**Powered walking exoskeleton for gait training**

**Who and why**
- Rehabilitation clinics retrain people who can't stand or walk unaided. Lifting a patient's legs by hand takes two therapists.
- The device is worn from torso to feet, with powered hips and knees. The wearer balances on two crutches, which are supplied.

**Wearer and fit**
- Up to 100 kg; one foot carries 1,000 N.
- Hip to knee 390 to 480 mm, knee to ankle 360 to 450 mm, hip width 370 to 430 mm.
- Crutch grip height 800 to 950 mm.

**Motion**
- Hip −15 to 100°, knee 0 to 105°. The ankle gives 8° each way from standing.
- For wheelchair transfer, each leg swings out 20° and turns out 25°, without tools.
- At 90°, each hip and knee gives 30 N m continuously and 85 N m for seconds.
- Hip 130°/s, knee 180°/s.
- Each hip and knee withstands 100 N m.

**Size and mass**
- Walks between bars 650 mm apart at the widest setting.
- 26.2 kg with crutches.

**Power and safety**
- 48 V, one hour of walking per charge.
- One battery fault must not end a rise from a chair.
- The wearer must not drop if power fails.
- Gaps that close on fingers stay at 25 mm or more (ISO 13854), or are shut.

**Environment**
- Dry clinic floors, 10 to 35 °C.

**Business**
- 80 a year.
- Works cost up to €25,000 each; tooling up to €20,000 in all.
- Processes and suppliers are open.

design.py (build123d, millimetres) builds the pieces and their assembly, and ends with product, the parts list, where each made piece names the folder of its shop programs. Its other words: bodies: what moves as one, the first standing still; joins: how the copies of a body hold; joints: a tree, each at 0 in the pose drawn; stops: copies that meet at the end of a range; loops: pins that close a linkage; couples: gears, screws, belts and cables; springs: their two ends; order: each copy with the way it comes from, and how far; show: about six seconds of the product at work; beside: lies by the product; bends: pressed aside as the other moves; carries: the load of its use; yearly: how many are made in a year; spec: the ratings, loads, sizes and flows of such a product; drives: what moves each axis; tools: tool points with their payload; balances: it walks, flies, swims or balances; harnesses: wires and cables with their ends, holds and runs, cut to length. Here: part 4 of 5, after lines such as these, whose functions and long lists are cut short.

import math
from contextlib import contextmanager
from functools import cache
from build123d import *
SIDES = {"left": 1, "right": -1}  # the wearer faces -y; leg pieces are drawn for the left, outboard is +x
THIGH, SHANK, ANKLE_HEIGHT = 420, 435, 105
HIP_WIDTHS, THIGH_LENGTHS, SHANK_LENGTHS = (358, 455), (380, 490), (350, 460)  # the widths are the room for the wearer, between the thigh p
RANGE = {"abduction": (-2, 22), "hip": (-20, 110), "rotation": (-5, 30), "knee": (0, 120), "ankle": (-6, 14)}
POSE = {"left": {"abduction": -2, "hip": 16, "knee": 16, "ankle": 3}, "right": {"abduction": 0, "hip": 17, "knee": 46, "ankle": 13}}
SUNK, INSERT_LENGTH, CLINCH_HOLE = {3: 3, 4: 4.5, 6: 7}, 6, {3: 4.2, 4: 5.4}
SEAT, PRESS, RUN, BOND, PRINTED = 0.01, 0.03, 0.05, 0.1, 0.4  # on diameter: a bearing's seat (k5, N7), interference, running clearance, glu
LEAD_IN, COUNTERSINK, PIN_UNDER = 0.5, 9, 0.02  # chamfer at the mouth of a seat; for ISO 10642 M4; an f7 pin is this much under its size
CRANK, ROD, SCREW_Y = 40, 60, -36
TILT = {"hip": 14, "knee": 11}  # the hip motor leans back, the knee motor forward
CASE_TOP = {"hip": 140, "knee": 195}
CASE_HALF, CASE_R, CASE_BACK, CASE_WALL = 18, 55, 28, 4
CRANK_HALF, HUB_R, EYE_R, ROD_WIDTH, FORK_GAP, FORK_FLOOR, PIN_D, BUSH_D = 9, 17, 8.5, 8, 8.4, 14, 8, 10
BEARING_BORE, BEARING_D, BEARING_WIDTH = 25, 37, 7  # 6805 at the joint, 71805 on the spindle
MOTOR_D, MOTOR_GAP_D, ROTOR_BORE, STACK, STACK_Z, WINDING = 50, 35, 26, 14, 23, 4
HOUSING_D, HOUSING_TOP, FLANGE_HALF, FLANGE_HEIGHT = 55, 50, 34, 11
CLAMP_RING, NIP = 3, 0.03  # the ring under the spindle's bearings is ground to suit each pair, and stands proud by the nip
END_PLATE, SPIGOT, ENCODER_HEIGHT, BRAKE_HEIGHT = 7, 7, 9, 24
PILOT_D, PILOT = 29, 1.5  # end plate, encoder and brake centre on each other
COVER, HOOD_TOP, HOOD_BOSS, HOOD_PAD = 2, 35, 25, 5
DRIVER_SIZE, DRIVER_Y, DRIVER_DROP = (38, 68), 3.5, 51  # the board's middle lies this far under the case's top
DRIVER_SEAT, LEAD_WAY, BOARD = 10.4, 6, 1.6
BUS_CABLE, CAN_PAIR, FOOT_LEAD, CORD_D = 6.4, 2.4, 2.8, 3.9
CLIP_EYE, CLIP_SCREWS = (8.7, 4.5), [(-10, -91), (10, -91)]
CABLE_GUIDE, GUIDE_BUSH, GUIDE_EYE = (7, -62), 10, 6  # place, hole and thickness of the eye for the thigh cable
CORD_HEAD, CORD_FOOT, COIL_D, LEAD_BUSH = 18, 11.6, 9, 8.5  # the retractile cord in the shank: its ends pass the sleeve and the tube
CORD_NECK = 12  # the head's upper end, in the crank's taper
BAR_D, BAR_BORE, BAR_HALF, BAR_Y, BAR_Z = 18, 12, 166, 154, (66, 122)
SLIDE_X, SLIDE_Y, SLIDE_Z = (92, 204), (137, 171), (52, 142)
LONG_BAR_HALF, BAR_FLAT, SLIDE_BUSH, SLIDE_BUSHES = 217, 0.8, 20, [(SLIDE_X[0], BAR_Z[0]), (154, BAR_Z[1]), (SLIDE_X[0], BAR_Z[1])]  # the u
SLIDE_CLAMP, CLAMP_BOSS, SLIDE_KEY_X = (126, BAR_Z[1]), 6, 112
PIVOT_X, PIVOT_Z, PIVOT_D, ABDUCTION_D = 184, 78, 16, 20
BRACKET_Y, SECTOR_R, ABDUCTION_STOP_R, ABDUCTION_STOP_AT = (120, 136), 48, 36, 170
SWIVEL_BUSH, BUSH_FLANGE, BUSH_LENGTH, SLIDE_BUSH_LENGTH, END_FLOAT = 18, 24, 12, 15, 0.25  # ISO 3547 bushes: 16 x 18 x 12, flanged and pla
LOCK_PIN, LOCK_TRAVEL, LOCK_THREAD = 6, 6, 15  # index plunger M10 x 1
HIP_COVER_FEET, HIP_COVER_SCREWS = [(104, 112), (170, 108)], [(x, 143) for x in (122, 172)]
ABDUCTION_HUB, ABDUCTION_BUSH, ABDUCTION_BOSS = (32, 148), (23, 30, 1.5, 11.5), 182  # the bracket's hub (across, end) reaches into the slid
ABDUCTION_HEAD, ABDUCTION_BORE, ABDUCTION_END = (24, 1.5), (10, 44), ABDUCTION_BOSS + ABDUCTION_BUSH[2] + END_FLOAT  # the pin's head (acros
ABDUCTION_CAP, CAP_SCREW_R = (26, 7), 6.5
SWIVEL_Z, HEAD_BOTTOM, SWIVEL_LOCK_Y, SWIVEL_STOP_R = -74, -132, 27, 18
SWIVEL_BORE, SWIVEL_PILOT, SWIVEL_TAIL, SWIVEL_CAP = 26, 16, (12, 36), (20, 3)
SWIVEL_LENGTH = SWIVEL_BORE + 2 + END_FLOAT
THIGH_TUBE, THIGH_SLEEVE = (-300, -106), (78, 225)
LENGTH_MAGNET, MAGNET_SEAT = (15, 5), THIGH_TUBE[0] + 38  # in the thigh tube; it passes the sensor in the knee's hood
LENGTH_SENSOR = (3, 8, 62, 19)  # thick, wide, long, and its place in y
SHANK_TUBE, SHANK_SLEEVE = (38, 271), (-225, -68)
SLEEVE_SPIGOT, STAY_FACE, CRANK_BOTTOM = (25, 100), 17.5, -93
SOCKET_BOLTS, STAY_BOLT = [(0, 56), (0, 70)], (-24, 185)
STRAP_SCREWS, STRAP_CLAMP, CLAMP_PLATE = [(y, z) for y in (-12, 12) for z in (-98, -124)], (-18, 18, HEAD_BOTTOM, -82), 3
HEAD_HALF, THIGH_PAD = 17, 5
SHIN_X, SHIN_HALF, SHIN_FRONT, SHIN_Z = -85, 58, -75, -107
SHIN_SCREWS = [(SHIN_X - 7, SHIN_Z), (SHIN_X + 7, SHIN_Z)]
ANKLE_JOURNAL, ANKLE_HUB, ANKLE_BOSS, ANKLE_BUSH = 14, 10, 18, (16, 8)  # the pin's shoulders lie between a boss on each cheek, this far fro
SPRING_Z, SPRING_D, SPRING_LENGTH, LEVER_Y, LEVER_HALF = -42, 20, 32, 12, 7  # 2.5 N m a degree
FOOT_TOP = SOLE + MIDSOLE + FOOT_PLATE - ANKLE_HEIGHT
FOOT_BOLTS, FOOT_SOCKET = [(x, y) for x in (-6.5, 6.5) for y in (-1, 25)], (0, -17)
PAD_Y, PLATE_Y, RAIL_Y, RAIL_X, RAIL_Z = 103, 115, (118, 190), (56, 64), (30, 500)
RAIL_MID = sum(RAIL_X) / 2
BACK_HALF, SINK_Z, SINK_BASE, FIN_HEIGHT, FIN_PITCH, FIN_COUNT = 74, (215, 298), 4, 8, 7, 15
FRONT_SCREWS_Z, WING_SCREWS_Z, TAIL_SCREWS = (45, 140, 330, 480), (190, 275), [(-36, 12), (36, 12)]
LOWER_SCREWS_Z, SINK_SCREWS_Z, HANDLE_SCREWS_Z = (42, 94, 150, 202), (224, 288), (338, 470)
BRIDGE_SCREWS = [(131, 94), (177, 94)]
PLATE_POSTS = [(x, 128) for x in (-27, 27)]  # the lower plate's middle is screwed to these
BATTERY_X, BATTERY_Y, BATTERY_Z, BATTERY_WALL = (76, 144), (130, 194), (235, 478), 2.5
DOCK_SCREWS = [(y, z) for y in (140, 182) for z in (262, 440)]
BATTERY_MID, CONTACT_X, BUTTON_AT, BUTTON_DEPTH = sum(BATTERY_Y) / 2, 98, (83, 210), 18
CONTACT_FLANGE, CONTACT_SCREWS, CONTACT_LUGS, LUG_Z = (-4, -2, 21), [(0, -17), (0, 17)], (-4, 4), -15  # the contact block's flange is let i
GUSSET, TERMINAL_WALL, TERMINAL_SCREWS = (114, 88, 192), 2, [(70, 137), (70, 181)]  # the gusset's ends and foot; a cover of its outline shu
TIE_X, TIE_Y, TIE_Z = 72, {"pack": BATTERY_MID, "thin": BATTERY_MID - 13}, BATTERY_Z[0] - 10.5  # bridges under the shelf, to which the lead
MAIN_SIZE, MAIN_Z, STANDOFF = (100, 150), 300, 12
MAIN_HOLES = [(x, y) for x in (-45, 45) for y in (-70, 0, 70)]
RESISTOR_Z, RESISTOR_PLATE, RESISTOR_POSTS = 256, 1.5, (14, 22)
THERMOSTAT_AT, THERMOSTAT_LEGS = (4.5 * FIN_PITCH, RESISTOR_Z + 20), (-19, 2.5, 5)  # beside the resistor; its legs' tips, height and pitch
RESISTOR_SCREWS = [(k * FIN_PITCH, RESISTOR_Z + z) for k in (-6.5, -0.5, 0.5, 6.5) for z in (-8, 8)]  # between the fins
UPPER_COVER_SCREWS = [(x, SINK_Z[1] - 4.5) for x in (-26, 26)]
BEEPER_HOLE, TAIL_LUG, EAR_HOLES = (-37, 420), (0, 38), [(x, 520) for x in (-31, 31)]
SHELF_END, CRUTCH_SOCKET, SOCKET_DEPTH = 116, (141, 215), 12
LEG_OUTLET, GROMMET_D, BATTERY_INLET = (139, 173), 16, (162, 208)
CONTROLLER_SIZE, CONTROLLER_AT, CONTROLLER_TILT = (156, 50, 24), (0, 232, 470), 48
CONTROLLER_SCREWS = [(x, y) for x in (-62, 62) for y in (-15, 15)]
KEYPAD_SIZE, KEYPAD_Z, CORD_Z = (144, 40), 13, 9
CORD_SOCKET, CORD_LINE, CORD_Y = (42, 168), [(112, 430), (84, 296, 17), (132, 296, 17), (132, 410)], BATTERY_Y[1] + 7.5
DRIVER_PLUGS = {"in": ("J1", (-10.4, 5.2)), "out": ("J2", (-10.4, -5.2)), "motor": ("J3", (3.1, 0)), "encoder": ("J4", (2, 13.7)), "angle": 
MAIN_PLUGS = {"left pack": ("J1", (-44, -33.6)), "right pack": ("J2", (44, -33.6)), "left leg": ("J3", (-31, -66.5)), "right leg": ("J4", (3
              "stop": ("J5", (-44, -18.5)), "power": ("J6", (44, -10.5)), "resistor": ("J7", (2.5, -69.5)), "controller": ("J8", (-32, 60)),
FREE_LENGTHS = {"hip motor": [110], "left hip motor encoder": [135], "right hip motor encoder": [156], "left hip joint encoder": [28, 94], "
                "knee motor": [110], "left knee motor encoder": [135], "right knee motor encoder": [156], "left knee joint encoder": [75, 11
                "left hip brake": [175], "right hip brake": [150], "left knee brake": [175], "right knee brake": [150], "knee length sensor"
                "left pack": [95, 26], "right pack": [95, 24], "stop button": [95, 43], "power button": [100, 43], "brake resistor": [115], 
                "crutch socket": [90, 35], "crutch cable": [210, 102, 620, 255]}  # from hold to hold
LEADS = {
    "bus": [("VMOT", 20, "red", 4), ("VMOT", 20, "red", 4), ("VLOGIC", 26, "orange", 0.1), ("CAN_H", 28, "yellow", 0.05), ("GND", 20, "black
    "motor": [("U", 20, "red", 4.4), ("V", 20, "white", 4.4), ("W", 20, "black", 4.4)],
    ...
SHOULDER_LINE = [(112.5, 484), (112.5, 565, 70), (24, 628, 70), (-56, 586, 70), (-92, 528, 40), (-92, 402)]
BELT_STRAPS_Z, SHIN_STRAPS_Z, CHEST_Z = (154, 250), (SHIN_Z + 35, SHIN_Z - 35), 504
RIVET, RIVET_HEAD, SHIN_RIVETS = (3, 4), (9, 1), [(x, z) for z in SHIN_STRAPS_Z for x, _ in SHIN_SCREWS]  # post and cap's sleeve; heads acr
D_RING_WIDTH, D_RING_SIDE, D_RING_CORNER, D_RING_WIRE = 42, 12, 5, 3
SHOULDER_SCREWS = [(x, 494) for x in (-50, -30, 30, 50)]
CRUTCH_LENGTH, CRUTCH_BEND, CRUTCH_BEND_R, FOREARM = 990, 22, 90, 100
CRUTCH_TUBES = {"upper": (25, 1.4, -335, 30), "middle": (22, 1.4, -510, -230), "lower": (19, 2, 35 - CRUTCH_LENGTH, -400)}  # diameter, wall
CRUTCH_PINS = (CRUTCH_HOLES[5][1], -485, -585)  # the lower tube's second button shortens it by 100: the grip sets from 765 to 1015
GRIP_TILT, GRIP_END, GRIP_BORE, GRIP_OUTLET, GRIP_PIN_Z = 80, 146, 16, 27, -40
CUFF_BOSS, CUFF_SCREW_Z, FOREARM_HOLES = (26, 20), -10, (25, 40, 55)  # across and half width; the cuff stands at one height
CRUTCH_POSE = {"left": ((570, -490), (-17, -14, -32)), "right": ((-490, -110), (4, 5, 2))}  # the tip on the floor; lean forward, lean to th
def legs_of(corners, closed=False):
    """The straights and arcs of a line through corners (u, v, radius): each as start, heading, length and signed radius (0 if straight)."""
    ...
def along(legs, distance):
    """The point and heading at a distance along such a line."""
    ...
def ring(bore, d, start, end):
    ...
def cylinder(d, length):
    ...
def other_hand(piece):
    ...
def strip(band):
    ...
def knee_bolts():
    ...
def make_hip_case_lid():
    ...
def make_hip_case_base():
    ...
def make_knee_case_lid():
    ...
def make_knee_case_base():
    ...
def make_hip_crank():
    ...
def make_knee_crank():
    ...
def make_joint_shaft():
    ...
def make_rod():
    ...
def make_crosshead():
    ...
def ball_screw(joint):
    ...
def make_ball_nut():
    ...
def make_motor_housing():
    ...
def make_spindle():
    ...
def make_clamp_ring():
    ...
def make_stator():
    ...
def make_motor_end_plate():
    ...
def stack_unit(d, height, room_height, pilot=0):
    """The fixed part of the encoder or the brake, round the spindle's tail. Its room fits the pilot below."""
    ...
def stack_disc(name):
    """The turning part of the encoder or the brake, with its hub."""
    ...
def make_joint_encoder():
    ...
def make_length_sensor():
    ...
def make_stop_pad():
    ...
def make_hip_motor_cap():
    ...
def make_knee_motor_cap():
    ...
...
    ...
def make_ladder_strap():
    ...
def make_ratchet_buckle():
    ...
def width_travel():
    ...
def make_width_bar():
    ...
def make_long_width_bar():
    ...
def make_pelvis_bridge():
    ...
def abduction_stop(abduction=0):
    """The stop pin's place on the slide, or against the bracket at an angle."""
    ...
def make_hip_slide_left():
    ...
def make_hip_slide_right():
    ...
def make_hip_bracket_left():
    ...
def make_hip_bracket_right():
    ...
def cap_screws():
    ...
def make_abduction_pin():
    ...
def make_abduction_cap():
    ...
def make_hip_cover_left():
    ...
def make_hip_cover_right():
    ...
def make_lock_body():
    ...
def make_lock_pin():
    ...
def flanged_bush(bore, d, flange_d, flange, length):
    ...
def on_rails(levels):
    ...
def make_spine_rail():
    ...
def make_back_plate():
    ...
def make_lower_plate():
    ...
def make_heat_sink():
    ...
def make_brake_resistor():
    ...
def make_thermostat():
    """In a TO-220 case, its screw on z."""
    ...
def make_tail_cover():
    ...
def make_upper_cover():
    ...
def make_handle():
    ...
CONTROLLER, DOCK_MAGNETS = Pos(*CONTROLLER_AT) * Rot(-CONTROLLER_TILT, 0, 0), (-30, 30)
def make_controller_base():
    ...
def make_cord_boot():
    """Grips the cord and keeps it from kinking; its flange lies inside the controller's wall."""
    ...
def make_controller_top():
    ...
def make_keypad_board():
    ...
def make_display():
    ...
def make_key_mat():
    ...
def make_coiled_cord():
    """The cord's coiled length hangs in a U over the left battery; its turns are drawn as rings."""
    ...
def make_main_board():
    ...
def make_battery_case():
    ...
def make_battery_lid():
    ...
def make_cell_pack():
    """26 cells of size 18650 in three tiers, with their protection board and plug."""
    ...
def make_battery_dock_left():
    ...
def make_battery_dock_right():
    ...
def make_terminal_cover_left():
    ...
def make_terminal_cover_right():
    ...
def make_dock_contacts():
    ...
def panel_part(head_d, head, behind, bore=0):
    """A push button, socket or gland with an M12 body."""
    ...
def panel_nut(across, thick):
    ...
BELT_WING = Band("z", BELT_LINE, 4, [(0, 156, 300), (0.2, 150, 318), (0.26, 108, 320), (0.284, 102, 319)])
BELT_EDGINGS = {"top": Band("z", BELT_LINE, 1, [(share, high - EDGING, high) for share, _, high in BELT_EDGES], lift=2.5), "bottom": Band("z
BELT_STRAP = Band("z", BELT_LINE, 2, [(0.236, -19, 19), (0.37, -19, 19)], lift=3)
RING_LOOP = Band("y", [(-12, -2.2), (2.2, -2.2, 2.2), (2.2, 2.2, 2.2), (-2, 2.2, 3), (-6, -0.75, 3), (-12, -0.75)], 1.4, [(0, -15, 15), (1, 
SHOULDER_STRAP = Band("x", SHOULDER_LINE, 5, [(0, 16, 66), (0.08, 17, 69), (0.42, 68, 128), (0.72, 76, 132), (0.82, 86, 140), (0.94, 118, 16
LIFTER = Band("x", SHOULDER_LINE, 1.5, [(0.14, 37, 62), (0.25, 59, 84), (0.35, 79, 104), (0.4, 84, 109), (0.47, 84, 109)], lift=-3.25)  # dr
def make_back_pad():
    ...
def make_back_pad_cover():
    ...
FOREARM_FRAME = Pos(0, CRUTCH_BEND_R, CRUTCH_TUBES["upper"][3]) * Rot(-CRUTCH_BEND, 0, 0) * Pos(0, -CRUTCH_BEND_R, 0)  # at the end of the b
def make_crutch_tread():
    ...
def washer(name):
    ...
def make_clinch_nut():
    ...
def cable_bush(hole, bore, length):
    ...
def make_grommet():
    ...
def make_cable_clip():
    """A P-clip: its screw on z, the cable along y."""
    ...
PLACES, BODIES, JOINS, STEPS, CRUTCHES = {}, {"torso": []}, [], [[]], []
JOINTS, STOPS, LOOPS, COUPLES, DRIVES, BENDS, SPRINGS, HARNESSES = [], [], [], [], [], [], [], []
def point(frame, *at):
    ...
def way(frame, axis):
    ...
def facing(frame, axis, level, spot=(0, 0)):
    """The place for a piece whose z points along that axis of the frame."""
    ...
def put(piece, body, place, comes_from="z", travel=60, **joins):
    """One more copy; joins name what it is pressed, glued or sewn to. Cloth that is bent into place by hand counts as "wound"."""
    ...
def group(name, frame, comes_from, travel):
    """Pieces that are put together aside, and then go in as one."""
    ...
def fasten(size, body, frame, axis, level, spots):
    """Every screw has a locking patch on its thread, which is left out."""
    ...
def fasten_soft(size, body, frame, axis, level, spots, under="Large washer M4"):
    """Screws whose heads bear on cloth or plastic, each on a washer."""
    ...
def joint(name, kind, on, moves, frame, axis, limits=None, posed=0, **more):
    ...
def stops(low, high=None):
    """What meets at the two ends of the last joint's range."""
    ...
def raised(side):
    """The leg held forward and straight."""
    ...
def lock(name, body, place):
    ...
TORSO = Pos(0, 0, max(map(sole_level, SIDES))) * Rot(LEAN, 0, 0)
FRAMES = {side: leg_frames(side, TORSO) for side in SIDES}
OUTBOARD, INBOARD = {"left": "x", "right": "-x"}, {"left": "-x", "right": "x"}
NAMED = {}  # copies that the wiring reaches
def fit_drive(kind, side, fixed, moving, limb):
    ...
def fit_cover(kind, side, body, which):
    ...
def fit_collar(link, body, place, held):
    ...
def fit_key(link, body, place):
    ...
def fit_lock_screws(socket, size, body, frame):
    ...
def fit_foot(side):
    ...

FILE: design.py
def fit_shank(side, crank):
    s, frame, body = SIDES[side], FRAMES[side]["shank"], side + " shank"
    put("Lead bush", body, facing(frame, OUTBOARD[side], s * (CORD_NECK / 2 + 1), (0, SHANK_SLEEVE[1] + 4.5)), travel=12, glue=crank)
    tube = put("Shank sleeve", body, frame, "-z", glue=crank)
    with group(side + " shin cuff", frame, "-z", 230):
        place, cuff = frame * Pos(0, 0, SHIN_Z) * Rot(0, 90 - 90 * s, 0), frame * Pos((s - 1) * SHIN_X, 0, 0)
        put("Shin arm", body, place, clamp=tube)
        fasten("Cap screw M5x14", body, place, "x", 7, [(pinch_y("shank"), 0)])
        shell = put("Shin shell", body, cuff, travel=100)
        fasten("Countersunk screw M4x14", body, cuff, "y", SHIN_FRONT + SHIN_SHELL.thickness / 2, SHIN_SCREWS)
        for z in SHIN_STRAPS_Z:
            level, inside = frame * Pos(0, 0, z) * Rot(0, 90 - 90 * s, 0), SHIN_FRONT + SHIN_SHELL.thickness / 2
            strap = put("Shin strap", body, level, "wound")
            put("Shin loop tape", body, level, "wound", sew=strap)
            for x, _ in SHIN_SCREWS:
                post = put("Rivet post", body, facing(level, "y", inside, (x, 0)), travel=10)
                put("Rivet cap", body, facing(level, "-y", inside - SHIN_SHELL.thickness - SHIN_STRAP.thickness, (x, 0)), travel=6, crimp=post)
            put("Shin strap tab", body, level, "wound", sew=put("Shin hook-and-loop", body, level, "wound", sew=strap))
        with group(side + " shin pad", cuff, "z", 160):
            foam = put("Shin pad", body, cuff, glue=shell)  # on self-adhesive hook tape, so it peels off
            put("Shin pad cover", body, cuff, travel=160, glue=foam)
    place = frame * Pos(0, 0, SHANK_SLEEVE[0]) * Rot(0, 180, 0)
    clamp = fit_collar("shank", body, place, tube)
    with group(side + " foot", frame, "-z", 200):
        inner = fit_foot(side)
    fit_lock_screws("crank", "M5x8", body, frame)
    key = fit_key("shank", body, place)
    joint(side + " shank length", "slide", body, side + " lower shank", frame, "-z", SHANK_LENGTHS, SHANK, holds_by=[clamp, inner], after=raised(side))
    stops([key, inner])


def fit_leg(side):
    s, frames = SIDES[side], FRAMES[side]
    hip, swivel, upper, lower = (f"{side} {name}" for name in ("hip drive", "hip crank", "upper thigh", "lower thigh"))
    thigh, below = frames["thigh"], frames["sleeve"]
    crank = fit_drive("hip", side, hip, swivel, thigh)
    for which in ("side plate", "hood"):
        fit_cover("hip", side, hip, which)
    put("Swivel pin", swivel, facing(thigh, "-z", SWIVEL_Z), press=crank)
    with group(side + " swivel", thigh, "-z", 40):
        head = put("Thigh head", upper, thigh)
        put("Flanged bush", upper, facing(thigh, "z", SWIVEL_Z - 1), press=head)
        put("Swivel bush", upper, facing(thigh, "-z", SWIVEL_Z - 1 - SWIVEL_BORE + BUSH_LENGTH), press=head)
        peg = put("Dowel 5x16", upper, facing(thigh, "z", SWIVEL_Z - 12, swivel_stops()[s < 0]), travel=20, press=head)
        pin = lock(side + " rotation lock", upper, facing(thigh, "-z", SWIVEL_Z - LOCK_THREAD - 0.5, (0, SWIVEL_LOCK_Y)))
    put("Thrust washer", upper, facing(thigh, "-z", SWIVEL_Z - 1 - SWIVEL_BORE))
    put("Swivel cap", swivel, facing(thigh, "-z", SWIVEL_Z - SWIVEL_LENGTH))
    fasten("Cap screw M6x80", swivel, thigh, "-z", SWIVEL_Z - SWIVEL_LENGTH - SWIVEL_CAP[1], [(0, 0)])
    joint(side + " rotation", "hinge", swivel, upper, thigh, (0, 0, s), RANGE["rotation"], after={**raised(side), side + " rotation lock": LOCK_TRAVEL}, holds_by=[pin, crank])
    stops([peg, crank])
    tube = put("Thigh tube", upper, thigh, "-z", glue=head)
    put("Length magnet", upper, facing(thigh, "-z", MAGNET_SEAT), travel=50, glue=tube)
    fit_lock_screws("head", "M5x12", upper, thigh)
    with group(side + " lower leg", thigh, "-z", 260):
        knee_crank = fit_drive("knee", side, lower, side + " shank", frames["shank"])
        fit_cover("knee", side, lower, "hood")
        socket = put("Sleeve socket", lower, below * Rot(0, 0, 90 - 90 * s), "x", 40)
        stay = put("Sleeve stay", lower, below * Pos(0, 0, STAY_BOLT[1]) * Rot(0, 90 - 90 * s, 0), "x", 40)
        put("Guide bush", lower, facing(below, "z", STAY_BOLT[1] + GUIDE_EYE / 2, (s * CABLE_GUIDE[0], CABLE_GUIDE[1])), travel=12, glue=stay)
        fasten("Button screw M6x45", lower, frames["knee"], INBOARD[side], -s * CASE_HALF, knee_bolts())
        fit_cover("knee", side, lower, "side plate")
        place = below * Pos(0, 0, THIGH_SLEEVE[1])
        sleeve = put("Thigh sleeve", lower, below, travel=260, glue=[socket, stay])
        fasten("Button screw M5x6", lower, below, OUTBOARD[side], s * STAY_FACE, [(0, STAY_BOLT[1])])
        clamp = fit_collar("thigh", lower, place, sleeve)
        fit_shank(side, knee_crank)
    key = fit_key("thigh", lower, place)
    joint(side + " thigh length", "slide", upper, lower, thigh, "-z", THIGH_LENGTHS, THIGH, holds_by=[clamp, tube], after=raised(side))
    stops([key, tube])
    x, z = CLIP_SCREWS[s < 0]
    NAMED[side, "clip"] = put("Cable clip", upper, thigh * Location(Plane((x, -24, z), (-s, 0, 0), (0, -1, 0))), travel=15)
    fasten("Button screw M4x8", upper, thigh, "-y", -26, [(x, z)])
    strap, face = put(f"Thigh strap {side}", upper, thigh, "wound"), HEAD_HALF + THIGH_STRAP.thickness
    inside = thigh * Location(Plane((-s * face, 0, 0), (0, -s, 0), (-s, 0, 0)))
    plate = put("Strap plate", upper, inside, travel=20)
    fasten("Countersunk screw M4x14", upper, inside, "z", CLAMP_PLATE, STRAP_SCREWS)
    put("Thigh pad", upper, inside, travel=20, glue=plate)
    put(f"Thigh loop tape {side}", upper, thigh, "wound", sew=strap)
    put(f"Thigh strap tab {side}", upper, thigh, "wound", sew=put(f"Thigh hook-and-loop {side}", upper, thigh, "wound", sew=strap))


def fit_hip(side, rail, bars):
    s, body = SIDES[side], side + " hip slide"

    def hand(*spots):
        return [(s * x, z) for x, z in spots]

    pivot = hand((PIVOT_X, PIVOT_Z))[0]
    with group(body, TORSO, OUTBOARD[side], 110):
        slide = put(f"Hip slide {side}", body, TORSO)
        for axis, level in (("-y", ABDUCTION_HUB[1] + ABDUCTION_BUSH[2]), ("y", ABDUCTION_BOSS)):
            put("Abduction bush", body, facing(TORSO, axis, level, pivot), travel=40, press=slide)
        for x, z in SLIDE_BUSHES:
            put("Slide bush", body, facing(TORSO, OUTBOARD[side], s * x, (BAR_Y, z)), "-z", 80, press=slide)
        peg = put("Dowel 8x40", body, facing(TORSO, "y", SLIDE_Y[0] - 15, *hand(abduction_stop())), "-z", press=slide)
        pin = lock(side + " abduction lock", body, TORSO * Pos(s * PIVOT_X, sum(BRACKET_Y) / 2, SLIDE_Z[1]))
    clamp, = fasten("Set screw M8x16", body, TORSO, "y", BAR_Y + BAR_D / 2 - BAR_FLAT + 16, hand(SLIDE_CLAMP))
    key, = fasten("Cap screw M4x12", body, TORSO, "y", SLIDE_Y[1], hand((SLIDE_KEY_X, BAR_Z[0])))
    joint(side + " hip width", "slide", "torso", body, TORSO * Pos(0, BAR_Y, BAR_Z[1]), OUTBOARD[side], width_travel(), holds_by=[clamp, bars[1]])
    stops([key, bars[0]])
    with group(side + " leg", TORSO, "-y", 400):
        fit_leg(side)
    STEPS[-1][-1]["aside"] = {pin: [0, 0, LOCK_TRAVEL]}
    bracket, cap = NAMED[side, "bracket"], facing(FRAMES[side]["bracket"], "y", ABDUCTION_END, pivot)
    put("Abduction cap", side + " hip drive", cap, travel=30)
    fasten("Cap screw M3x12", side + " hip drive", cap, "z", ABDUCTION_CAP[1] - SUNK[3], cap_screws())
    joint(side + " abduction", "hinge", body, side + " hip drive", facing(TORSO, "y", BRACKET_Y[1], pivot), (0, 0, -s), RANGE["abduction"], POSE[side]["abduction"], after={**raised(side), side + " abduction lock": LOCK_TRAVEL}, holds_by=[pin, bracket])
    stops([peg, bracket])
    NAMED[side, "grommet"] = put("Grommet", "torso", facing(TORSO, OUTBOARD[side], s * RAIL_MID, LEG_OUTLET), travel=15, press=rail)
    put(f"Hip cover {side}", body, TORSO, "y")
    fasten("Button screw M3x8", body, TORSO, "-z", SLIDE_Z[0] - 2, hand(*HIP_COVER_SCREWS))


def fit_frame():
    put("Pelvis bridge", "torso", TORSO)
    bars = [put(name, "torso", TORSO * Pos(0, BAR_Y, z) * Rot(-90, 0, 0), "x", 260) for name, z in zip(("Width bar", "Long width bar"), BAR_Z)]
    fasten("Set screw M6x8", "torso", TORSO, "y", BAR_Y + BAR_D / 2 + 8, [(0, z) for z in BAR_Z])
    for side, s in SIDES.items():
        NAMED[side, "rail"] = put("Spine rail", "torso", TORSO * Pos(s * RAIL_MID, 0, 0), OUTBOARD[side], 140)
        fasten("Button screw M5x20", "torso", TORSO, OUTBOARD[side], s * RAIL_X[1], BRIDGE_SCREWS)
    spots = [(x, MAIN_Z + z) for x, z in MAIN_HOLES]
    with group("back plate", TORSO, "-y", 60):
        plate = put("Back plate", "torso", TORSO)
        for spot in spots:
            put("Standoff", "torso", facing(TORSO, "y", PLATE_Y, spot), "-z", 20, press=plate)
        for spot in SHOULDER_SCREWS:
            put("Clinch nut", "torso", facing(TORSO, "y", RAIL_Y[0], spot), travel=10, press=plate)
    fasten("Button screw M4x10", "torso", TORSO, "-y", PLATE_Y, on_rails(FRONT_SCREWS_Z))
    put("Main board", "torso", TORSO * Location(Plane((0, PLATE_Y + STANDOFF, MAIN_Z), (-1, 0, 0), (0, 1, 0))), travel=90)
    fasten("Button screw M3x6", "torso", TORSO, "y", PLATE_Y + STANDOFF + BOARD, spots)
    for side, s in SIDES.items():
        with group(side + " dock", TORSO, OUTBOARD[side], 60):
            dock = put(f"Battery dock {side}", "torso", TORSO)
            block = TORSO * Pos(s * CONTACT_X, BATTERY_MID, BATTERY_Z[0])
            for place in [facing(block, "z", CONTACT_FLANGE[0], spot) for spot in CONTACT_SCREWS] + [facing(TORSO, "-z", GUSSET[2] + TERMINAL_WALL, (s * x, y)) for x, y in TERMINAL_SCREWS]:
                put("Insert M3", "torso", place, travel=12, press=dock)  # set with heat
            NAMED[side, "contacts"] = put("Dock contacts", "torso", block, travel=25)
            fasten("Button screw M3x8", "torso", block, "z", CONTACT_FLANGE[1], CONTACT_SCREWS)
            spot = (s * BUTTON_AT[0], BUTTON_AT[1])
            NAMED[side, "button"] = put({"left": "Stop button", "right": "Power button"}[side], "torso", facing(TORSO, "y", RAIL_Y[1] - 0.3, spot), travel=30)
            put("Panel nut", "torso", facing(TORSO, "-y", RAIL_Y[1] - 3.3, spot), travel=20)
            if side == "right":
                put("Crutch socket", "torso", facing(TORSO, "-x", -SHELF_END, CRUTCH_SOCKET), travel=20)
                put("Panel nut", "torso", facing(TORSO, "x", 3 - SHELF_END, CRUTCH_SOCKET), travel=15)
        fasten("Button screw M4x10", "torso", TORSO, OUTBOARD[side], s * (RAIL_X[1] + 3), DOCK_SCREWS)
    for side, s in SIDES.items():
        put(f"Terminal cover {side}", "torso", TORSO, "-z", 40)
        fasten("Button screw M3x8", "torso", TORSO, "-z", GUSSET[2], [(s * x, y) for x, y in TERMINAL_SCREWS])
    for side in SIDES:
        fit_hip(side, NAMED[side, "rail"], bars)


def fit_back():
    with group("upper cover", TORSO, "y", 100):
        cover = put("Upper cover", "torso", TORSO)
        for spot in UPPER_COVER_SCREWS:
            put("Insert M3", "torso", facing(TORSO, "y", RAIL_Y[1], spot), travel=12, press=cover)  # set with heat
        put("Cord gland", "torso", facing(TORSO, "z", RAIL_Z[1] + 3, CORD_SOCKET), travel=20)
        put("Gland nut", "torso", facing(TORSO, "-z", RAIL_Z[1], CORD_SOCKET), travel=20)
    with group("heat sink", TORSO, "y", 60):
        put("Heat sink", "torso", TORSO)
        put("Brake resistor", "torso", TORSO, "-y", 20)
        put("Thermostat", "torso", TORSO * Pos(THERMOSTAT_AT[0], RAIL_Y[1], THERMOSTAT_AT[1]) * Rot(90, 0, 0), travel=20)
        fasten("Button screw M3x5", "torso", TORSO, "-y", RAIL_Y[1] - RESISTOR_PLATE, [*RESISTOR_SCREWS, THERMOSTAT_AT])
    fasten("Button screw M4x14", "torso", TORSO, "y", RAIL_Y[1] + SINK_BASE, on_rails(SINK_SCREWS_Z))
    fasten("Button screw M3x8", "torso", TORSO, "y", RAIL_Y[1] + SINK_BASE, UPPER_COVER_SCREWS)
    with group("tail", TORSO, "y", 100):
        tail = put("Tail cover", "torso", TORSO)
        for spot in TAIL_SCREWS:
            put("Insert M4", "torso", facing(TORSO, "-y", RAIL_Y[0], spot), travel=12, press=tail)  # set with heat
        put("Insert M3", "torso", facing(TORSO, "y", RAIL_Y[1], TAIL_LUG), travel=12, press=tail)
    fasten("Button screw M4x8", "torso", TORSO, "-y", PLATE_Y, TAIL_SCREWS)
    put("Lower plate", "torso", TORSO, "y")
    fasten("Button screw M3x8", "torso", TORSO, "y", RAIL_Y[1] + 2, [*on_rails(LOWER_SCREWS_Z), *PLATE_POSTS, TAIL_LUG])
    handle = put("Handle", "torso", TORSO, "y")
    fasten_soft("Cap screw M4x25", "torso", TORSO, "y", RAIL_Y[1] + 15, on_rails(HANDLE_SCREWS_Z), "Washer M4")
    dock = TORSO * CONTROLLER
    catches = [put("Dock magnet", "torso", dock * Pos(x, 0, -3), travel=10, glue=handle) for x in DOCK_MAGNETS]
    for side, s in SIDES.items():
        place = TORSO * Pos(0, BATTERY_MID, 0) * Rot(0, 0, 90 - 90 * s)
        with group(side + " battery", TORSO, "z", 280):
            case = put("Battery case", "torso", place)
            put("Cell pack", "torso", place, travel=250, glue=case)
            put("Battery lid", "torso", place, travel=20, glue=case, snap=f"Battery dock {side}-1")
    with group("controller", dock, "z", 40):
        top = put("Controller top", "torso", dock)
        inside = dock * Pos(0, 0, CONTROLLER_SIZE[2] - 2.5)
        display = put("Display", "torso", inside, "-z", 20, glue=top)
        put("Key mat", "torso", inside, "-z", 20)
        for spot in CONTROLLER_SCREWS:
            put("Insert M3", "torso", facing(dock, "-z", KEYPAD_Z + BOARD, spot), travel=12, press=top)  # set with heat
        put("Keypad board", "torso", dock * Pos(0, 0, KEYPAD_Z), "-z", 20, solder=display)
        base = put("Controller base", "torso", dock, "-z", 20)
        put("Cord boot", "torso", facing(dock, "x", CONTROLLER_SIZE[0] / 2, (0, CORD_Z)), travel=10, press=base)
        fasten("Button screw M3x8", "torso", dock, "-z", KEYPAD_Z - 2, CONTROLLER_SCREWS)
        for x, catch in zip(DOCK_MAGNETS, catches):
            put("Dock magnet", "torso", dock * Pos(x, 0, 0), "-z", 10, glue=base, magnet=catch)
    put("Coiled cord", "torso", TORSO, "y", 20)


def fit_soft_goods():
    cushion = put("Back pad", "torso", TORSO, "-y", 20, glue="Back plate-1")  # on self-adhesive hook tape, so it peels off
    for spot in on_rails(WING_SCREWS_Z):
        put("Spacer", "torso", facing(TORSO, "-y", PLATE_Y, spot), travel=15)
    put("Back pad cover", "torso", TORSO, "-y", 20, glue=cushion)
    wings = {side: put(f"Abdominal wing {side}", "torso", TORSO, "wound") for side in SIDES}
    fasten_soft("Button screw M4x25", "torso", TORSO, "-y", PAD_Y - BELT_WING.thickness, on_rails(WING_SCREWS_Z))
    put("Lumbar pad", "torso", TORSO, "-y", 20, glue=list(wings.values()))  # on self-adhesive hook tape
    belt = put("Abdominal pad", "torso", TORSO, "-y", 150)
    for name in BELT_EDGINGS:
        put(f"{name.title()} edging", "torso", TORSO, "-y", 150, sew=belt)
    chest = TORSO * Pos(0, SHOULDER_LINE[-1][0] - SHOULDER_STRAP.thickness / 2, CHEST_Z)
    locks = []
    for side, s in SIDES.items():
        for z in BELT_STRAPS_Z:
            place = TORSO * Pos(0, 0, z) * Rot(0, 90 - 90 * s, 0)
            strap = put("Abdominal strap", "torso", place, "wound", sew=[wings[side], put("Belt hook-and-loop", "torso", place, "wound", sew=belt)])
            eye = place * Location(BELT_STRAP.frame(BELT_STRAP.end - 10, 0)) * Pos(6, 0, (BELT_STRAP.thickness + D_RING_WIRE) / 2 + RING_LOOP.thickness)
            put("Ring loop", "torso", eye, "wound", sew=strap, linked=put("D-ring", "torso", eye, "z", 20))
        shoulder = put(f"Shoulder strap {side}", "torso", TORSO, "wound")
        fasten_soft("Button screw M4x12", "torso", TORSO, "-y", PLATE_Y - SHOULDER_STRAP.thickness, [spot for spot in SHOULDER_SCREWS if s * spot[0] > 0])
        # Each lock hangs in a loop sewn to the shoulder strap, and the webbing is drawn through it to set the length; the loops are left off
        locks.append(put("Ladder lock", "torso", chest * Pos(s * 100, -1.5, 0), "-y", 20, sew=shoulder))
        wide = put("Wide ladder lock", "torso", chest * Pos(s * 141, -2, -80) * Rot(0, s * 48, 0), "-y", 20, sew=shoulder)
        side_strap = put(f"Side strap {side}", "torso", TORSO, "threaded", sew=wings[side], tie=wide)
        put("Side strap tail", "torso", chest * Pos(0, -2.75, 0) * Rot(0, 0, 90 - 90 * s) * Pos(0, 0.75, 0), (0, -s, 0), 20, sew=side_strap)
        seat = LIFTER.frame(LIFTER.end - 14, s * sum(LIFTER.edges(LIFTER.end)) / 2)
        top_lock = put("Wide ladder lock", "torso", TORSO * Location(seat) * Rot(90, 0, 0) * Pos(0, -LIFTER.thickness / 2, 0), "-y", 20, sew=shoulder)
        put(f"Lifter strap {side}", "torso", TORSO, "threaded", sew=shoulder, tie=top_lock)
    put("Shoulder pad", "torso", TORSO, "-y", 20, glue=[f"Shoulder strap {side}-1" for side in SIDES])  # on self-adhesive hook tape
    put("Shoulder pad tab", "torso", TORSO, "y", 20, glue="Back plate-1")
    buckle = put("Chest buckle", "torso", chest * Pos(42, -1.5, 0), "-y", 20)
    halves = [put(f"Chest strap {side}", "torso", chest, "threaded", tie=[adjuster, buckle]) for side, adjuster in zip(SIDES, locks)]
    put("Chest strap tail", "torso", chest * Pos(0, -1.5, 0), "-y", 20, sew=halves[1])


def crutch_frame(side):
    (x, y), (forward, leftward, turn) = CRUTCH_POSE[side]
    lean = Rot(forward, leftward, turn)
    return Pos(x, y, -(lean * make_crutch_tread()).bounding_box().min.Z) * lean


def fit_crutch(side):
    """Its snap button sets the height in steps of 25; here the tubes stand as one body."""
    tip, first = crutch_frame(side), len(BODIES["torso"])
    grip = tip * Pos(0, 0, CRUTCH_LENGTH)
    with group(side + " crutch", TORSO, "-y", 200):
        upper = put("Crutch upper tube", "torso", grip)
        handle = put("Crutch grip", "torso", grip, "-z", 480, glue=upper)
        put("Spring pin 5x32", "torso", facing(grip, "x", -16, (0, GRIP_PIN_Z)), travel=40, press=upper)
        put({"left": "Grip plug", "right": "Step button"}[side], "torso", grip * Rot(GRIP_TILT, 0, 0) * Pos(0, 0, GRIP_END), travel=30, glue=handle)
        top = grip * FOREARM_FRAME * Pos(0, 0, FOREARM)
        cuff = put("Crutch cuff", "torso", top, glue=upper)
        put("Insert M4", "torso", facing(top, "-x", -CUFF_BOSS[1], (0, CUFF_SCREW_Z)), travel=12, press=cuff)  # set with heat
        fasten("Button screw M4x40", "torso", top, "x", CUFF_BOSS[1], [(0, CUFF_SCREW_Z)])
        outer = upper
        for (above, name), z in zip((("upper", "middle"), ("middle", "lower")), CRUTCH_PINS):
            put(f"Crutch {above} collar", "torso", grip, "-z", 30, glue=outer)
            with group(f"{side} crutch, {name}", grip, "-z", 220):
                lower = put(f"Crutch {name} tube", "torso", grip)
                if name == "lower":
                    put("Crutch lower button", "torso", grip * Pos(0, 0, CRUTCH_PINS[2]), travel=230, snap=lower)
                put(f"Crutch {name} button", "torso", grip * Pos(0, 0, z), travel=130, snap=[lower, outer])
            outer = lower
        ferrule = put("Crutch ferrule", "torso", tip, "-z", glue=lower)
        put("Crutch tread", "torso", tip, "-z", glue=put("Crutch damper", "torso", tip, "-z", glue=ferrule))
    CRUTCHES.extend(BODIES["torso"][first:])


# ================================================================ Wiring
# VBAT    two packs of 48 V 30 A, each through a 20 A fuse and an ideal diode   pack leads, AWG 12
# VMOT    VBAT through a 10 A time-lag fuse and a DC contactor a leg; 3 A in    pelvis and thigh cables, two AWG 20 and two contacts a pole
#         walking, 8 A in rising, 15 A for the 0.6 s of a joint at full speed
# VBRAKE  the packs through diodes, a 1 A fuse and the brake relay, 0.6 A       pelvis and thigh cables, AWG 26
# VLOGIC  the packs through diodes, a 2 A fuse and the power switch, 0.4 A      pelvis and thigh cables, AWG 26
# VDUMP   VMOT through diodes and a 10 A time-lag fuse to the brake resistor;   AWG 16
#         20 A in pulses, 2 A r.m.s. in walking
# 12 V and 3.3 V are made from VLOGIC on the main board and on each driver board; a 1.1 A fuse guards the 12 V to the stop circuit and the hand controller.
# Each motor (4.4 A, 12.6 A for seconds), its absolute encoder, its brake and its joint's encoder go to the driver board in that joint; the knee's board also has the foot sensor and the length sensor.
# The heat sink's thermostat, the stop button, the latch and the processor each drop all three relays: the bridges stop and all four joints lock, while the logic stays on.
# The step button in the right crutch goes to an input of the main board. The drivers' CAN bus runs from knee to knee in a twisted, screened pair; the hand controller has its own.
# The pair's screen is spliced to the ground wire of pin 6 behind each plug, in a solder sleeve that is left out

def harness(name, lead, after, *route, cover=None, net_prefix=None):
    """One lead from end to end. route: ends, holds and points in turn; the free length after each end or hold but the last comes from FREE_LENGTHS."""
    lengths, places, via = iter(FREE_LENGTHS.get(name) or FREE_LENGTHS[name.split(" ", 1)[1]]), {}, []
    for k, item in enumerate(route):
        if isinstance(item, dict):
            key = "a" if k == 0 else "b" if k == len(route) - 1 else f"hold{len(places)}"
            places[key] = item
            via += [key] if key == "b" else [key, next(lengths)]
        else:
            via += item
    ends = {key: places.pop(key) for key in "ab"}
    rows = [((net_prefix or {}).get(net, "") + net, pin, size, colour, amps) for pin, (net, size, colour, amps) in enumerate(LEADS[lead], 1)]
    cores = [row for row in rows if lead == "controller" or row[0].startswith("CAN")]
    contents = {"wires": [[net, f"a.{pin}", f"b.{pin}", f"AWG{size} silicone {colour}", amps] for net, pin, size, colour, amps in (row for row in rows if row not in cores)]}
    if cores:
        kind, d = ("4x0.14 cable", CORD_D) if lead == "controller" else ("2x0.08 screened twisted pair robot cable, 120 ohm", CAN_PAIR)
        contents["cables"] = [{"kind": kind, "d": d, "from": "a", "to": "b", "cores": [[net, str(pin), str(pin), colour, amps] for net, pin, _, colour, amps in cores]}]
    HARNESSES.append({"name": name, "after": after, "ends": ends, "holds": places, "runs": [{"via": via, "cover": cover} if cover else via], **contents})


def end(copy, by, frame, at, out, row="x", **more):
    return {"on": copy, "by": by, "at": point(frame, *at), "out": way(frame, out), "row": way(frame, row), **more}


def hold(copy, frame, at, along_axis):
    return {"by": copy, "at": point(frame, *at), "along": way(frame, along_axis)}


def tie(copy, frame, at, along_axis):
    return {"tie": copy, "at": point(frame, *at), "along": way(frame, along_axis)}


def led(frame, s, *spots):
    return [point(frame, s * x, y, z) for x, y, z in spots]


def driver_plug(name, socket):
    return {"board": NAMED[name, "board"], "ref": DRIVER_PLUGS[socket][0], "fitted_in_place": socket == "motor"}


def main_plug(socket):
    return {"board": "Main board-1", "ref": MAIN_PLUGS[socket][0], "fitted_in_place": socket == "controller"}


def port(side, kind, which):
    (x, y, z), out, _ = cable_ports(kind)[which]
    return hold(NAMED[f"{side} {kind}", which], FRAMES[side][kind], (SIDES[side] * x, y, z), out)

def wire_drive(side, kind):
    name, frame, s = f"{side} {kind}", FRAMES[side][kind], SIDES[side]
    seat, board, open_case = frame * Pos(0, SCREW_Y, CASE_TOP[kind] + CLAMP_RING), frame * Pos(0, DRIVER_Y, CASE_TOP[kind] - DRIVER_DROP), f"@{name} motor"
    level = HOUSING_TOP + END_PLATE
    harness(name + " motor", "motor", open_case, end(NAMED[name, "motor"], "lead", seat, (0, MOTOR_D / 2 - 2, STACK_Z + STACK + 2), "y", pitch=2),
            led(seat, s, (0, 33, 30), (0, 33, -12)), led(board, s, (9, 0, 20), (11.5, 2, 7)), driver_plug(name, "motor"), cover="sleeve")
    harness(name + " motor encoder", "encoder", open_case, end(NAMED[name, "encoder"], "JST GH 6", seat, (0, 21, level + ENCODER_HEIGHT / 2), "y"),
            led(seat, s, (3, 38, 48), (3, 38, -12)), led(board, s, (5, 10, 24), (6, 8, 10.5 * s + 4)), driver_plug(name, "encoder"))
    harness(name + " brake", "brake", open_case, end(NAMED[name, "brake"], "lead", seat, (0, 26, level + ENCODER_HEIGHT + 10), "y", pitch=2),
            led(seat, s, (-3, 38, 62), (-3, 38, -12)), led(board, s, (2, 14, 24), (5, 12, 4 - 10.5 * s)), driver_plug(name, "brake"))
    if kind == "knee":
        harness(name + " length sensor", "length", f"@{name} hood", {**driver_plug(name, "length"), "after": NAMED[name, "wired"]}, led(board, s, (5, 13, -30 * s), (9, 6, -14 * s), (6, 12, 10 * s)),
                end(NAMED[side, "length"], "lead", board, (s * (CASE_HALF - COVER - LENGTH_SENSOR[0]), LENGTH_SENSOR[3] - DRIVER_Y, 20 * s), INBOARD[side], "y", pitch=1))
    harness(name + " joint encoder", "angle", NAMED[name, "wired"], end(NAMED[name, "angle"], "lead", frame, (s * (CASE_HALF + 1.5), -13.5, 13.5), (0, -1, 1), (0, 1, 1), pitch=1),
            led(frame, s, (20, -21, 26)), {"by": "tape", "on": NAMED[name, "second half"], "at": point(frame, s * (CASE_HALF + 1.2), -22, {"hip": 40, "knee": 86}[kind]), "along": way(frame, "z")},
            led(board, s, (20.5, -23, -30), (22, -22, 14 * s - 4), (16, -12, 14 * s)), driver_plug(name, "angle"))


def wire_leg(side):
    s, frames, hip, knee = SIDES[side], FRAMES[side], side + " hip", side + " knee"
    upper, lower = ("in", "out")[::s]
    harness(side + " pelvis cable", "bus", f"Hip cover {side}-1", main_plug(side + " leg"), led(TORSO, s, (20, 163, 218), (26, 156, 190)), hold(NAMED[side, "grommet"], TORSO, (s * RAIL_MID, *LEG_OUTLET), "x"),
            led(TORSO, s, (100, 134, 178), (126, 122, 156), (146, 108, 116), (172, 92, 84)), port(side, "hip", "in"), {**driver_plug(hip, upper), "after": NAMED[hip, "wired"]}, cover="sleeve", net_prefix={"VMOT": f"VMOT_{side[0].upper()}>"})
    harness(side + " thigh cable", "bus", NAMED[side, "clip"], {**driver_plug(hip, lower), "after": NAMED[hip, "wired"]}, port(side, "hip", "out"), led(frames["thigh"], s, (-31, -8, 0), (-24, -26, -56)),
            hold(NAMED[side, "clip"], PLACES["Cable clip"][s < 0], (CLIP_EYE[0], 0, CLIP_EYE[1]), "y"),
            led(frames["thigh"], s, (-8, -34, -130), (*CABLE_GUIDE, -215), (*CABLE_GUIDE, -245), (9, -76, -300), (9, -88, -350), (9, -76, -386), (7, -48, -396), (0, -26, -368)), port(side, "knee", "in"), {**driver_plug(knee, lower), "after": NAMED[knee, "wired"]}, cover="sleeve")
    harness(side + " knee lead", "foot", f"@{knee} hood", {**driver_plug(knee, "foot"), "after": NAMED[knee, "wired"]}, led(frames["knee"], s, (26, -14, CASE_TOP["knee"] - DRIVER_DROP - 14 * s)), port(side, "knee", "foot"),
            led(frames["shank"], s, (29, -4, 0), (32, 0, -46)), end(NAMED[side, "cord head"], "lead", frames["shank"], (s * CORD_NECK / 2, 0, SHANK_SLEEVE[1] + 4.5), OUTBOARD[side], "y", pitch=1, after=NAMED[side, "cord head"]), cover="sleeve")
    harness(side + " ankle lead", "foot", f"@{side} rocker", end(NAMED[side, "sensor"], "lead", frames["foot"], (*FOOT_SOCKET, FOOT_TOP), "z", "y", pitch=1),
            led(frames["foot"], 1, (-2, -17, -66), (-13, -17, -46), (-12, -18, -26), (-2, -18, 4)), end(NAMED[side, "cord foot"], "JST GH 3", frames["ankle"], (0, -CORD_FOOT / 2, 15), "-y"), cover="sleeve")


def dock_tie(side, bridge, under, aside=0):
    return tie(f"Battery dock {side}-1", TORSO, (SIDES[side] * TIE_X, TIE_Y[bridge] + aside, TIE_Z - under), "x")


def wire_back():
    for side, s in SIDES.items():
        switch = {"left": "stop", "right": "power"}[side]
        harness(side + " pack", "pack", f"@{side} dock", main_plug(side + " pack"), led(TORSO, s, (42, 173, 256), (36, 168, 236), (48, 162, 221), (60, 162, 220.5)),
                dock_tie(side, "pack", 4),
                end(NAMED[side, "contacts"], "solder", TORSO, (s * (CONTACT_X - 1) + 1, BATTERY_MID, BATTERY_Z[0] + LUG_Z), INBOARD[side], "y", pitch=CONTACT_LUGS[1] - CONTACT_LUGS[0]), net_prefix={"PACK": f"PACK_{side[0].upper()}>"})
        harness(switch + " button", switch, f"@{side} dock", main_plug(switch), led(TORSO, s, (48, 150, 280), (51, 146, 256), (50, 148, 230), (60, 150, 223)), dock_tie(side, "thin", 1.5, 1.5),
                led(TORSO, s, (85, 149, 215), (84, 157, 209)), end(NAMED[side, "button"], "solder", TORSO, (s * BUTTON_AT[0], RAIL_Y[1] - 0.3 - BUTTON_DEPTH, BUTTON_AT[1]), "-y", "z", pitch=4), cover="twisted")
    harness("brake resistor", "resistor", "@right dock", main_plug("resistor"), led(TORSO, 1, (-8, 162, 236), (-20, 166, 262), (0, 162, 280), (16, 166, 264)),
            end("Brake resistor-1", "solder", TORSO, (sum(RESISTOR_POSTS) / 2, RAIL_Y[1] - RESISTOR_PLATE - 5, RESISTOR_Z), "-y", pins={str(k): point(TORSO, x, RAIL_Y[1] - RESISTOR_PLATE - 5, RESISTOR_Z) for k, x in enumerate(RESISTOR_POSTS, 1)}))
    harness("sink thermostat", "thermostat", "@right dock", main_plug("thermostat"), led(TORSO, 1, (40, 156, 300), (14, 162, 312), (-4, 176, 294)),
            end("Thermostat-1", "solder", PLACES["Thermostat"][0], (THERMOSTAT_LEGS[0], 0, THERMOSTAT_LEGS[1]), "-x", "y", pitch=THERMOSTAT_LEGS[2]), cover="twisted")
    (first, heading), (last, _) = (along(legs_of(CORD_LINE), distance) for distance in (0, sum(leg[2] for leg in legs_of(CORD_LINE))))
    harness("cord, back unit's end", "controller", "Coiled cord-1", {**main_plug("controller"), "after": "@right dock"}, led(TORSO, 1, (34, 162, 384), (42, 168, 460)), hold("Cord gland-1", TORSO, (*CORD_SOCKET, RAIL_Z[1] + 8), "z"),
            led(TORSO, 1, (66, 180, 548), (112, 200, 506)), end("Coiled cord-1", "mould", TORSO, (last.X, CORD_Y, last.Y), "z"), net_prefix={"CAN_H": "PAD_H>", "CAN_L": "PAD_L>"})
    harness("cord, controller's end", "controller", "Coiled cord-1", {"board": "Keypad board-1", "ref": "J1", "after": "Keypad board-1", "fitted_in_place": True}, hold("Cord boot-1", TORSO * CONTROLLER, (CONTROLLER_SIZE[0] / 2 + 9, 0, CORD_Z), "x"),
            end("Coiled cord-1", "mould", TORSO, (first.X, CORD_Y, first.Y), (-heading.X, 0, -heading.Y)))


def wire_crutch():
    grip = crutch_frame("right") * Pos(0, 0, CRUTCH_LENGTH)
    bar, beside = grip * Rot(GRIP_TILT, 0, 0), -CRUTCH_TUBES["upper"][0] / 2 - 1.6
    ties = [tie("Crutch upper tube-2", grip, (0, beside, z), "z") for z in (-92, -192)]
    hanger = {"by": "tape", "on": "Side strap right-1", "at": point(TORSO, -173.6, -20, 296), "along": way(TORSO, (0, 2, 1))}
    harness("crutch socket", "crutch", "@right dock", main_plug("crutch"), led(TORSO, -1, (50, 142, 278), (52, 138, 250), (50, 144, 228)), dock_tie("right", "thin", 1.3, -1.5),
            end("Crutch socket-1", "solder", TORSO, (SOCKET_DEPTH - SHELF_END, *CRUTCH_SOCKET), "x", "y", pitch=3), cover="twisted")
    harness("crutch cable", "crutch", "@right crutch", end("Step button-1", "lead", bar, (0, 0, GRIP_END - BUTTON_DEPTH), "-z", pitch=2), led(bar, 1, (0, 3, 50), (0, -12, GRIP_OUTLET)), *ties,
            led(TORSO, -1, (385, -160, -150), (315, -120, 20), (230, -90, 170), (182, -56, 256)), hanger, led(TORSO, -1, (176, 60, 306), (176, 138, 270), (174, 144, 230)),
            end("Crutch socket-1", "push-pull 2", TORSO, (-SHELF_END - 4, *CRUTCH_SOCKET), "-x", "y", fitted_in_place=True), cover="sleeve")


def copies(name, piece):
    return [place * piece for place in PLACES[name]]


fit_frame()
fit_back()
fit_soft_goods()
for hand_side in SIDES:
    fit_crutch(hand_side)
    for drive in TILT:
        wire_drive(hand_side, drive)
    wire_leg(hand_side)
wire_back()
wire_crutch()

if __name__ == "__main__":
    assembly = Compound(children=[
        *copies("Pelvis bridge", make_pelvis_bridge()),  # Pelvis bridge
        *copies("Width bar", make_width_bar()),  # Width bar
        *copies("Long width bar", make_long_width_bar()),  # Long width bar
        *copies("Slide bush", ring(BAR_D + PRESS, SLIDE_BUSH, 0, SLIDE_BUSH_LENGTH)),  # Slide bush
        *copies("Spine rail", make_spine_rail()),  # Spine rail
        *copies("Back plate", make_back_plate()),  # Back plate
        *copies("Standoff", ring(3, CLINCH_HOLE[3], 0, STANDOFF)),  # Standoff
        *copies("Clinch nut", make_clinch_nut()),  # Clinch nut
        *copies("Main board", make_main_board()),  # Main board
        *copies("Battery dock left", make_battery_dock_left()),  # Battery dock left
        *copies("Dock contacts", make_dock_contacts()),  # Dock contacts
        *copies("Stop button", panel_part(15, 8, BUTTON_DEPTH)),  # Stop button
        *copies("Panel nut", panel_nut(14, 3)),  # Panel nut
        *copies("Battery dock right", make_battery_dock_right()),  # Battery dock right
        *copies("Power button", panel_part(14, 5, BUTTON_DEPTH)),  # Power button
        *copies("Terminal cover left", make_terminal_cover_left()),  # Terminal cover left
        *copies("Terminal cover right", make_terminal_cover_right()),  # Terminal cover right
        *copies("Crutch socket", panel_part(15, 4, SOCKET_DEPTH)),  # Crutch socket
        *copies("Hip slide left", make_hip_slide_left()),  # Hip slide left
        *copies("Flanged bush", flanged_bush(PIVOT_D, SWIVEL_BUSH, BUSH_FLANGE, 1, BUSH_LENGTH)),  # Flanged bush
        *copies("Abduction bush", flanged_bush(ABDUCTION_D, *ABDUCTION_BUSH)),  # Abduction bush
        *copies("Index plunger body", make_lock_body()),  # Index plunger body
        *copies("Index plunger pin", make_lock_pin()),  # Index plunger pin
        *copies("Hip case base", make_hip_case_base()),  # Hip case base
        *copies("Joint bearing outer ring", ring(BEARING_BORE + 4, BEARING_D, 0, BEARING_WIDTH)),  # Joint bearing outer ring
        *copies("Joint bearing inner ring", ring(BEARING_BORE, BEARING_BORE + 3.8, 0, BEARING_WIDTH)),  # Joint bearing inner ring
        *copies("Stop pad", make_stop_pad()),  # Stop pad
        *copies("Driver board", make_driver_board()),  # Driver board
        *copies("Hip crank", make_hip_crank()),  # Hip crank
        *copies("Joint shaft", make_joint_shaft()),  # Joint shaft
        *copies("Encoder magnet", cylinder(6, 3)),  # Encoder magnet
        *copies("Rod", make_rod()),  # Rod
        *copies("Rod bush", ring(PIN_D + PIN_UNDER, BUSH_D, 0, ROD_WIDTH)),  # Rod bush
        *copies("Crosshead", make_crosshead()),  # Crosshead
        *copies("Hip ball screw", ball_screw("hip")),  # Hip ball screw
        *copies("Motor housing", make_motor_housing()),  # Motor housing
        *copies("Motor stator", make_stator()),  # Motor stator
        *copies("Spindle", make_spindle()),  # Spindle
        *copies("Motor rotor", ring(ROTOR_BORE, MOTOR_GAP_D - 1.2, -2, STACK + 2)),  # Motor rotor
        *copies("Spindle bearing outer ring", ring(BEARING_BORE + 4, BEARING_D, 0, BEARING_WIDTH)),  # Spindle bearing outer ring
        *copies("Spindle bearing inner ring", ring(BEARING_BORE, BEARING_BORE + 3.8, 0, BEARING_WIDTH)),  # Spindle bearing inner ring
        *copies("Hip ball nut", make_ball_nut()),  # Hip ball nut
        *copies("Clamp ring", make_clamp_ring()),  # Clamp ring
        *copies("Motor end plate", make_motor_end_plate()),  # Motor end plate
        *copies("Motor encoder disc", stack_disc("encoder")),  # Motor encoder disc
        *copies("Motor encoder", stack_unit(42, ENCODER_HEIGHT, 7.5, PILOT)),  # Motor encoder
        *copies("Hip case lid", make_hip_case_lid()),  # Hip case lid
        *copies("Joint encoder", make_joint_encoder()),  # Joint encoder
        *copies("Hip motor cap", make_hip_motor_cap()),  # Hip motor cap
        *copies("Hip bracket left", make_hip_bracket_left()),  # Hip bracket left
        *copies("Abduction pin", make_abduction_pin()),  # Abduction pin
        *copies("Hip side plate left", make_hip_side_plate_left()),  # Hip side plate left
        *copies("Hip hood left", make_hip_hood_left()),  # Hip hood left
        *copies("Hood pad", make_hood_pad()),  # Hood pad
        *copies("Cable bush", port_bush(BUS_CABLE)),  # Cable bush
        *copies("Small cable bush", port_bush(FOOT_LEAD)),  # Small cable bush
        *copies("Thigh head", make_thigh_head()),  # Thigh head
        *copies("Swivel bush", ring(PIVOT_D, SWIVEL_BUSH, 0, BUSH_LENGTH)),  # Swivel bush
        *copies("Thrust washer", make_thrust_washer()),  # Thrust washer
        *copies("Swivel pin", make_swivel_pin()),  # Swivel pin
        *copies("Swivel cap", make_swivel_cap()),  # Swivel cap
        *copies("Thigh tube", make_thigh_tube()),  # Thigh tube
        *copies("Knee case base", make_knee_case_base()),  # Knee case base
        *copies("Knee crank", make_knee_crank()),  # Knee crank
        *copies("Knee ball screw", ball_screw("knee")),  # Knee ball screw
        *copies("Knee ball nut", make_ball_nut()),  # Knee ball nut
        *copies("Brake disc", stack_disc("brake")),  # Brake disc
        *copies("Brake", stack_unit(52, BRAKE_HEIGHT, 12.5)),  # Brake
        *copies("Knee case lid", make_knee_case_lid()),  # Knee case lid
        *copies("Knee motor cap", make_knee_motor_cap()),  # Knee motor cap
        *copies("Knee hood left", make_knee_hood_left()),  # Knee hood left
        *copies("Length sensor", make_length_sensor()),  # Length sensor
        *copies("Sleeve socket", make_sleeve_socket()),  # Sleeve socket
        *copies("Sleeve stay", make_sleeve_stay()),  # Sleeve stay
        *copies("Guide bush", cable_bush(GUIDE_BUSH, 8, GUIDE_EYE)),  # Guide bush
        *copies("Knee side plate left", make_knee_side_plate_left()),  # Knee side plate left
        *copies("Thigh sleeve", make_thigh_sleeve()),  # Thigh sleeve
        *copies("Thigh collar", make_thigh_collar()),  # Thigh collar
        *copies("Shank cord head", cord_end("crank", (CORD_HEAD, COIL_ENDS[1], SHANK_SLEEVE[1]), (CORD_NECK, SHANK_SLEEVE[1], SHANK_SLEEVE[1] + 9))),  # Shank cord head
        *copies("Lead bush", ring(7, LEAD_BUSH, 0, 6)),  # Lead bush
        *copies("Shank sleeve", make_shank_sleeve()),  # Shank sleeve
        *copies("Shin arm", make_shin_arm()),  # Shin arm
        *copies("Shin shell", make_shin_shell()),  # Shin shell
        *copies("Washer M4", washer("Washer M4")),  # Washer M4
        *copies("Shin pad", make_shin_pad()),  # Shin pad
        *copies("Shin pad cover", make_shin_pad_cover()),  # Shin pad cover
        *copies("Shin hook-and-loop", strip(SHIN_FASTENER)),  # Shin hook-and-loop
        *copies("Shin strap", make_shin_strap()),  # Shin strap
        *copies("Shin loop tape", riveted(SHIN_PILE, RIVET_HEAD[0] + 1)),  # Shin loop tape
        *copies("Rivet post", rivet_half(RIVET[0], SHIN_SHELL.thickness + SHIN_STRAP.thickness)),  # Rivet post
        *copies("Rivet cap", rivet_half(RIVET[1], SHIN_STRAP.thickness, RIVET[0])),  # Rivet cap
        *copies("Shin strap tab", make_shin_strap_tab()),  # Shin strap tab
        *copies("Shank collar", make_shank_collar()),  # Shank collar
        *copies("Ankle housing", make_ankle_housing()),  # Ankle housing
        *copies("Foot plate left", make_foot_plate_left()),  # Foot plate left
        *copies("Foot sensor left", make_foot_sensor_left()),  # Foot sensor left
        *copies("Midsole", make_midsole()),  # Midsole
        *copies("Sole", make_sole()),  # Sole
        *copies("Ankle rocker", make_ankle_rocker()),  # Ankle rocker
        *copies("Shank cord foot", cord_end("rocker", (CORD_FOOT, 10, COIL_ENDS[0] + SHANK))),  # Shank cord foot
        *copies("Ankle bush", ring(ANKLE_JOURNAL + PIN_UNDER, ANKLE_BUSH[0], 0, ANKLE_BUSH[1])),  # Ankle bush
        *copies("Shank tube", make_shank_tube()),  # Shank tube
        *copies("Ankle cowl", make_ankle_cowl()),  # Ankle cowl
        *copies("Spring seat", make_spring_seat()),  # Spring seat
        *copies("Ankle spring", cylinder(SPRING_D, SPRING_LENGTH)),  # Ankle spring
        *copies("Ankle lid", make_ankle_lid()),  # Ankle lid
        *copies("Heel cup", make_heel_cup()),  # Heel cup
        *copies("Toe pad", make_toe_pad()),  # Toe pad
        *copies("Heel pad", make_heel_pad()),  # Heel pad
        *copies("Binding plate", make_binding_plate()),  # Binding plate
        *copies("Outer binding left", make_outer_binding_left()),  # Outer binding left
        *copies("Ratchet buckle", make_ratchet_buckle()),  # Ratchet buckle
        *copies("Inner binding left", make_inner_binding_left()),  # Inner binding left
        *copies("Large washer M4", washer("Large washer M4")),  # Large washer M4
        *copies("Ladder strap", make_ladder_strap()),  # Ladder strap
        *copies("Shank cord coil", ring(COIL_D / 2, COIL_D, *COIL_ENDS)),  # Shank cord coil
        *copies("Cable clip", make_cable_clip()),  # Cable clip
        *copies("Thigh strap left", make_thigh_strap_left()),  # Thigh strap left
        *copies("Strap plate", make_strap_plate()),  # Strap plate
        *copies("Thigh pad", make_thigh_pad()),  # Thigh pad
        *copies("Thigh hook-and-loop left", strip(THIGH_FASTENER)),  # Thigh hook-and-loop left
        *copies("Thigh loop tape left", strip(THIGH_PILE)),  # Thigh loop tape left
        *copies("Thigh strap tab left", make_thigh_strap_tab_left()),  # Thigh strap tab left
        *copies("Abduction cap", make_abduction_cap()),  # Abduction cap
        *copies("Grommet", make_grommet()),  # Grommet
        *copies("Hip cover left", make_hip_cover_left()),  # Hip cover left
        *copies("Hip slide right", make_hip_slide_right()),  # Hip slide right
        *copies("Hip bracket right", make_hip_bracket_right()),  # Hip bracket right
        *copies("Hip side plate right", make_hip_side_plate_right()),  # Hip side plate right
        *copies("Hip hood right", make_hip_hood_right()),  # Hip hood right
        *copies("Knee hood right", make_knee_hood_right()),  # Knee hood right
        *copies("Knee side plate right", make_knee_side_plate_right()),  # Knee side plate right
        *copies("Foot plate right", make_foot_plate_right()),  # Foot plate right
        *copies("Foot sensor right", other_hand(make_foot_sensor_left())),  # Foot sensor right
        *copies("Ankle spring squeezed", cylinder(SPRING_D, SPRING_LENGTH - 6)),  # Ankle spring squeezed
        *copies("Outer binding right", make_outer_binding_right()),  # Outer binding right
        *copies("Inner binding right", make_inner_binding_right()),  # Inner binding right
        *copies("Thigh strap right", make_thigh_strap_right()),  # Thigh strap right
        *copies("Thigh hook-and-loop right", other_hand(strip(THIGH_FASTENER))),  # Thigh hook-and-loop right
        *copies("Thigh loop tape right", other_hand(strip(THIGH_PILE))),  # Thigh loop tape right
        *copies("Thigh strap tab right", make_thigh_strap_tab_right()),  # Thigh strap tab right
        *copies("Hip cover right", make_hip_cover_right()),  # Hip cover right
        *copies("Heat sink", make_heat_sink()),  # Heat sink
        *copies("Brake resistor", make_brake_resistor()),  # Brake resistor
        *copies("Thermostat", make_thermostat()),  # Thermostat
        *copies("Lower plate", make_lower_plate()),  # Lower plate
        *copies("Tail cover", make_tail_cover()),  # Tail cover
        *copies("Upper cover", make_upper_cover()),  # Upper cover
        *copies("Cord gland", panel_part(15, 21, 8, CORD_D)),  # Cord gland
        *copies("Gland nut", panel_nut(18, 5)),  # Gland nut
        *copies("Handle", make_handle()),  # Handle
        *copies("Dock magnet", cylinder(12, 3)),  # Dock magnet
        *copies("Battery case", make_battery_case()),  # Battery case
        *copies("Cell pack", make_cell_pack()),  # Cell pack
        *copies("Battery lid", make_battery_lid()),  # Battery lid
        *copies("Controller top", make_controller_top()),  # Controller top
        *copies("Display", make_display()),  # Display
        *copies("Key mat", make_key_mat()),  # Key mat
        *copies("Keypad board", make_keypad_board()),  # Keypad board
        *copies("Controller base", make_controller_base()),  # Controller base
        *copies("Cord boot", make_cord_boot()),  # Cord boot
        *copies("Coiled cord", make_coiled_cord()),  # Coiled cord
        *copies("Back pad", make_back_pad()),  # Back pad
        *copies("Spacer", ring(4.3, 8, 0, 10)),  # Spacer
        *copies("Back pad cover", make_back_pad_cover()),  # Back pad cover
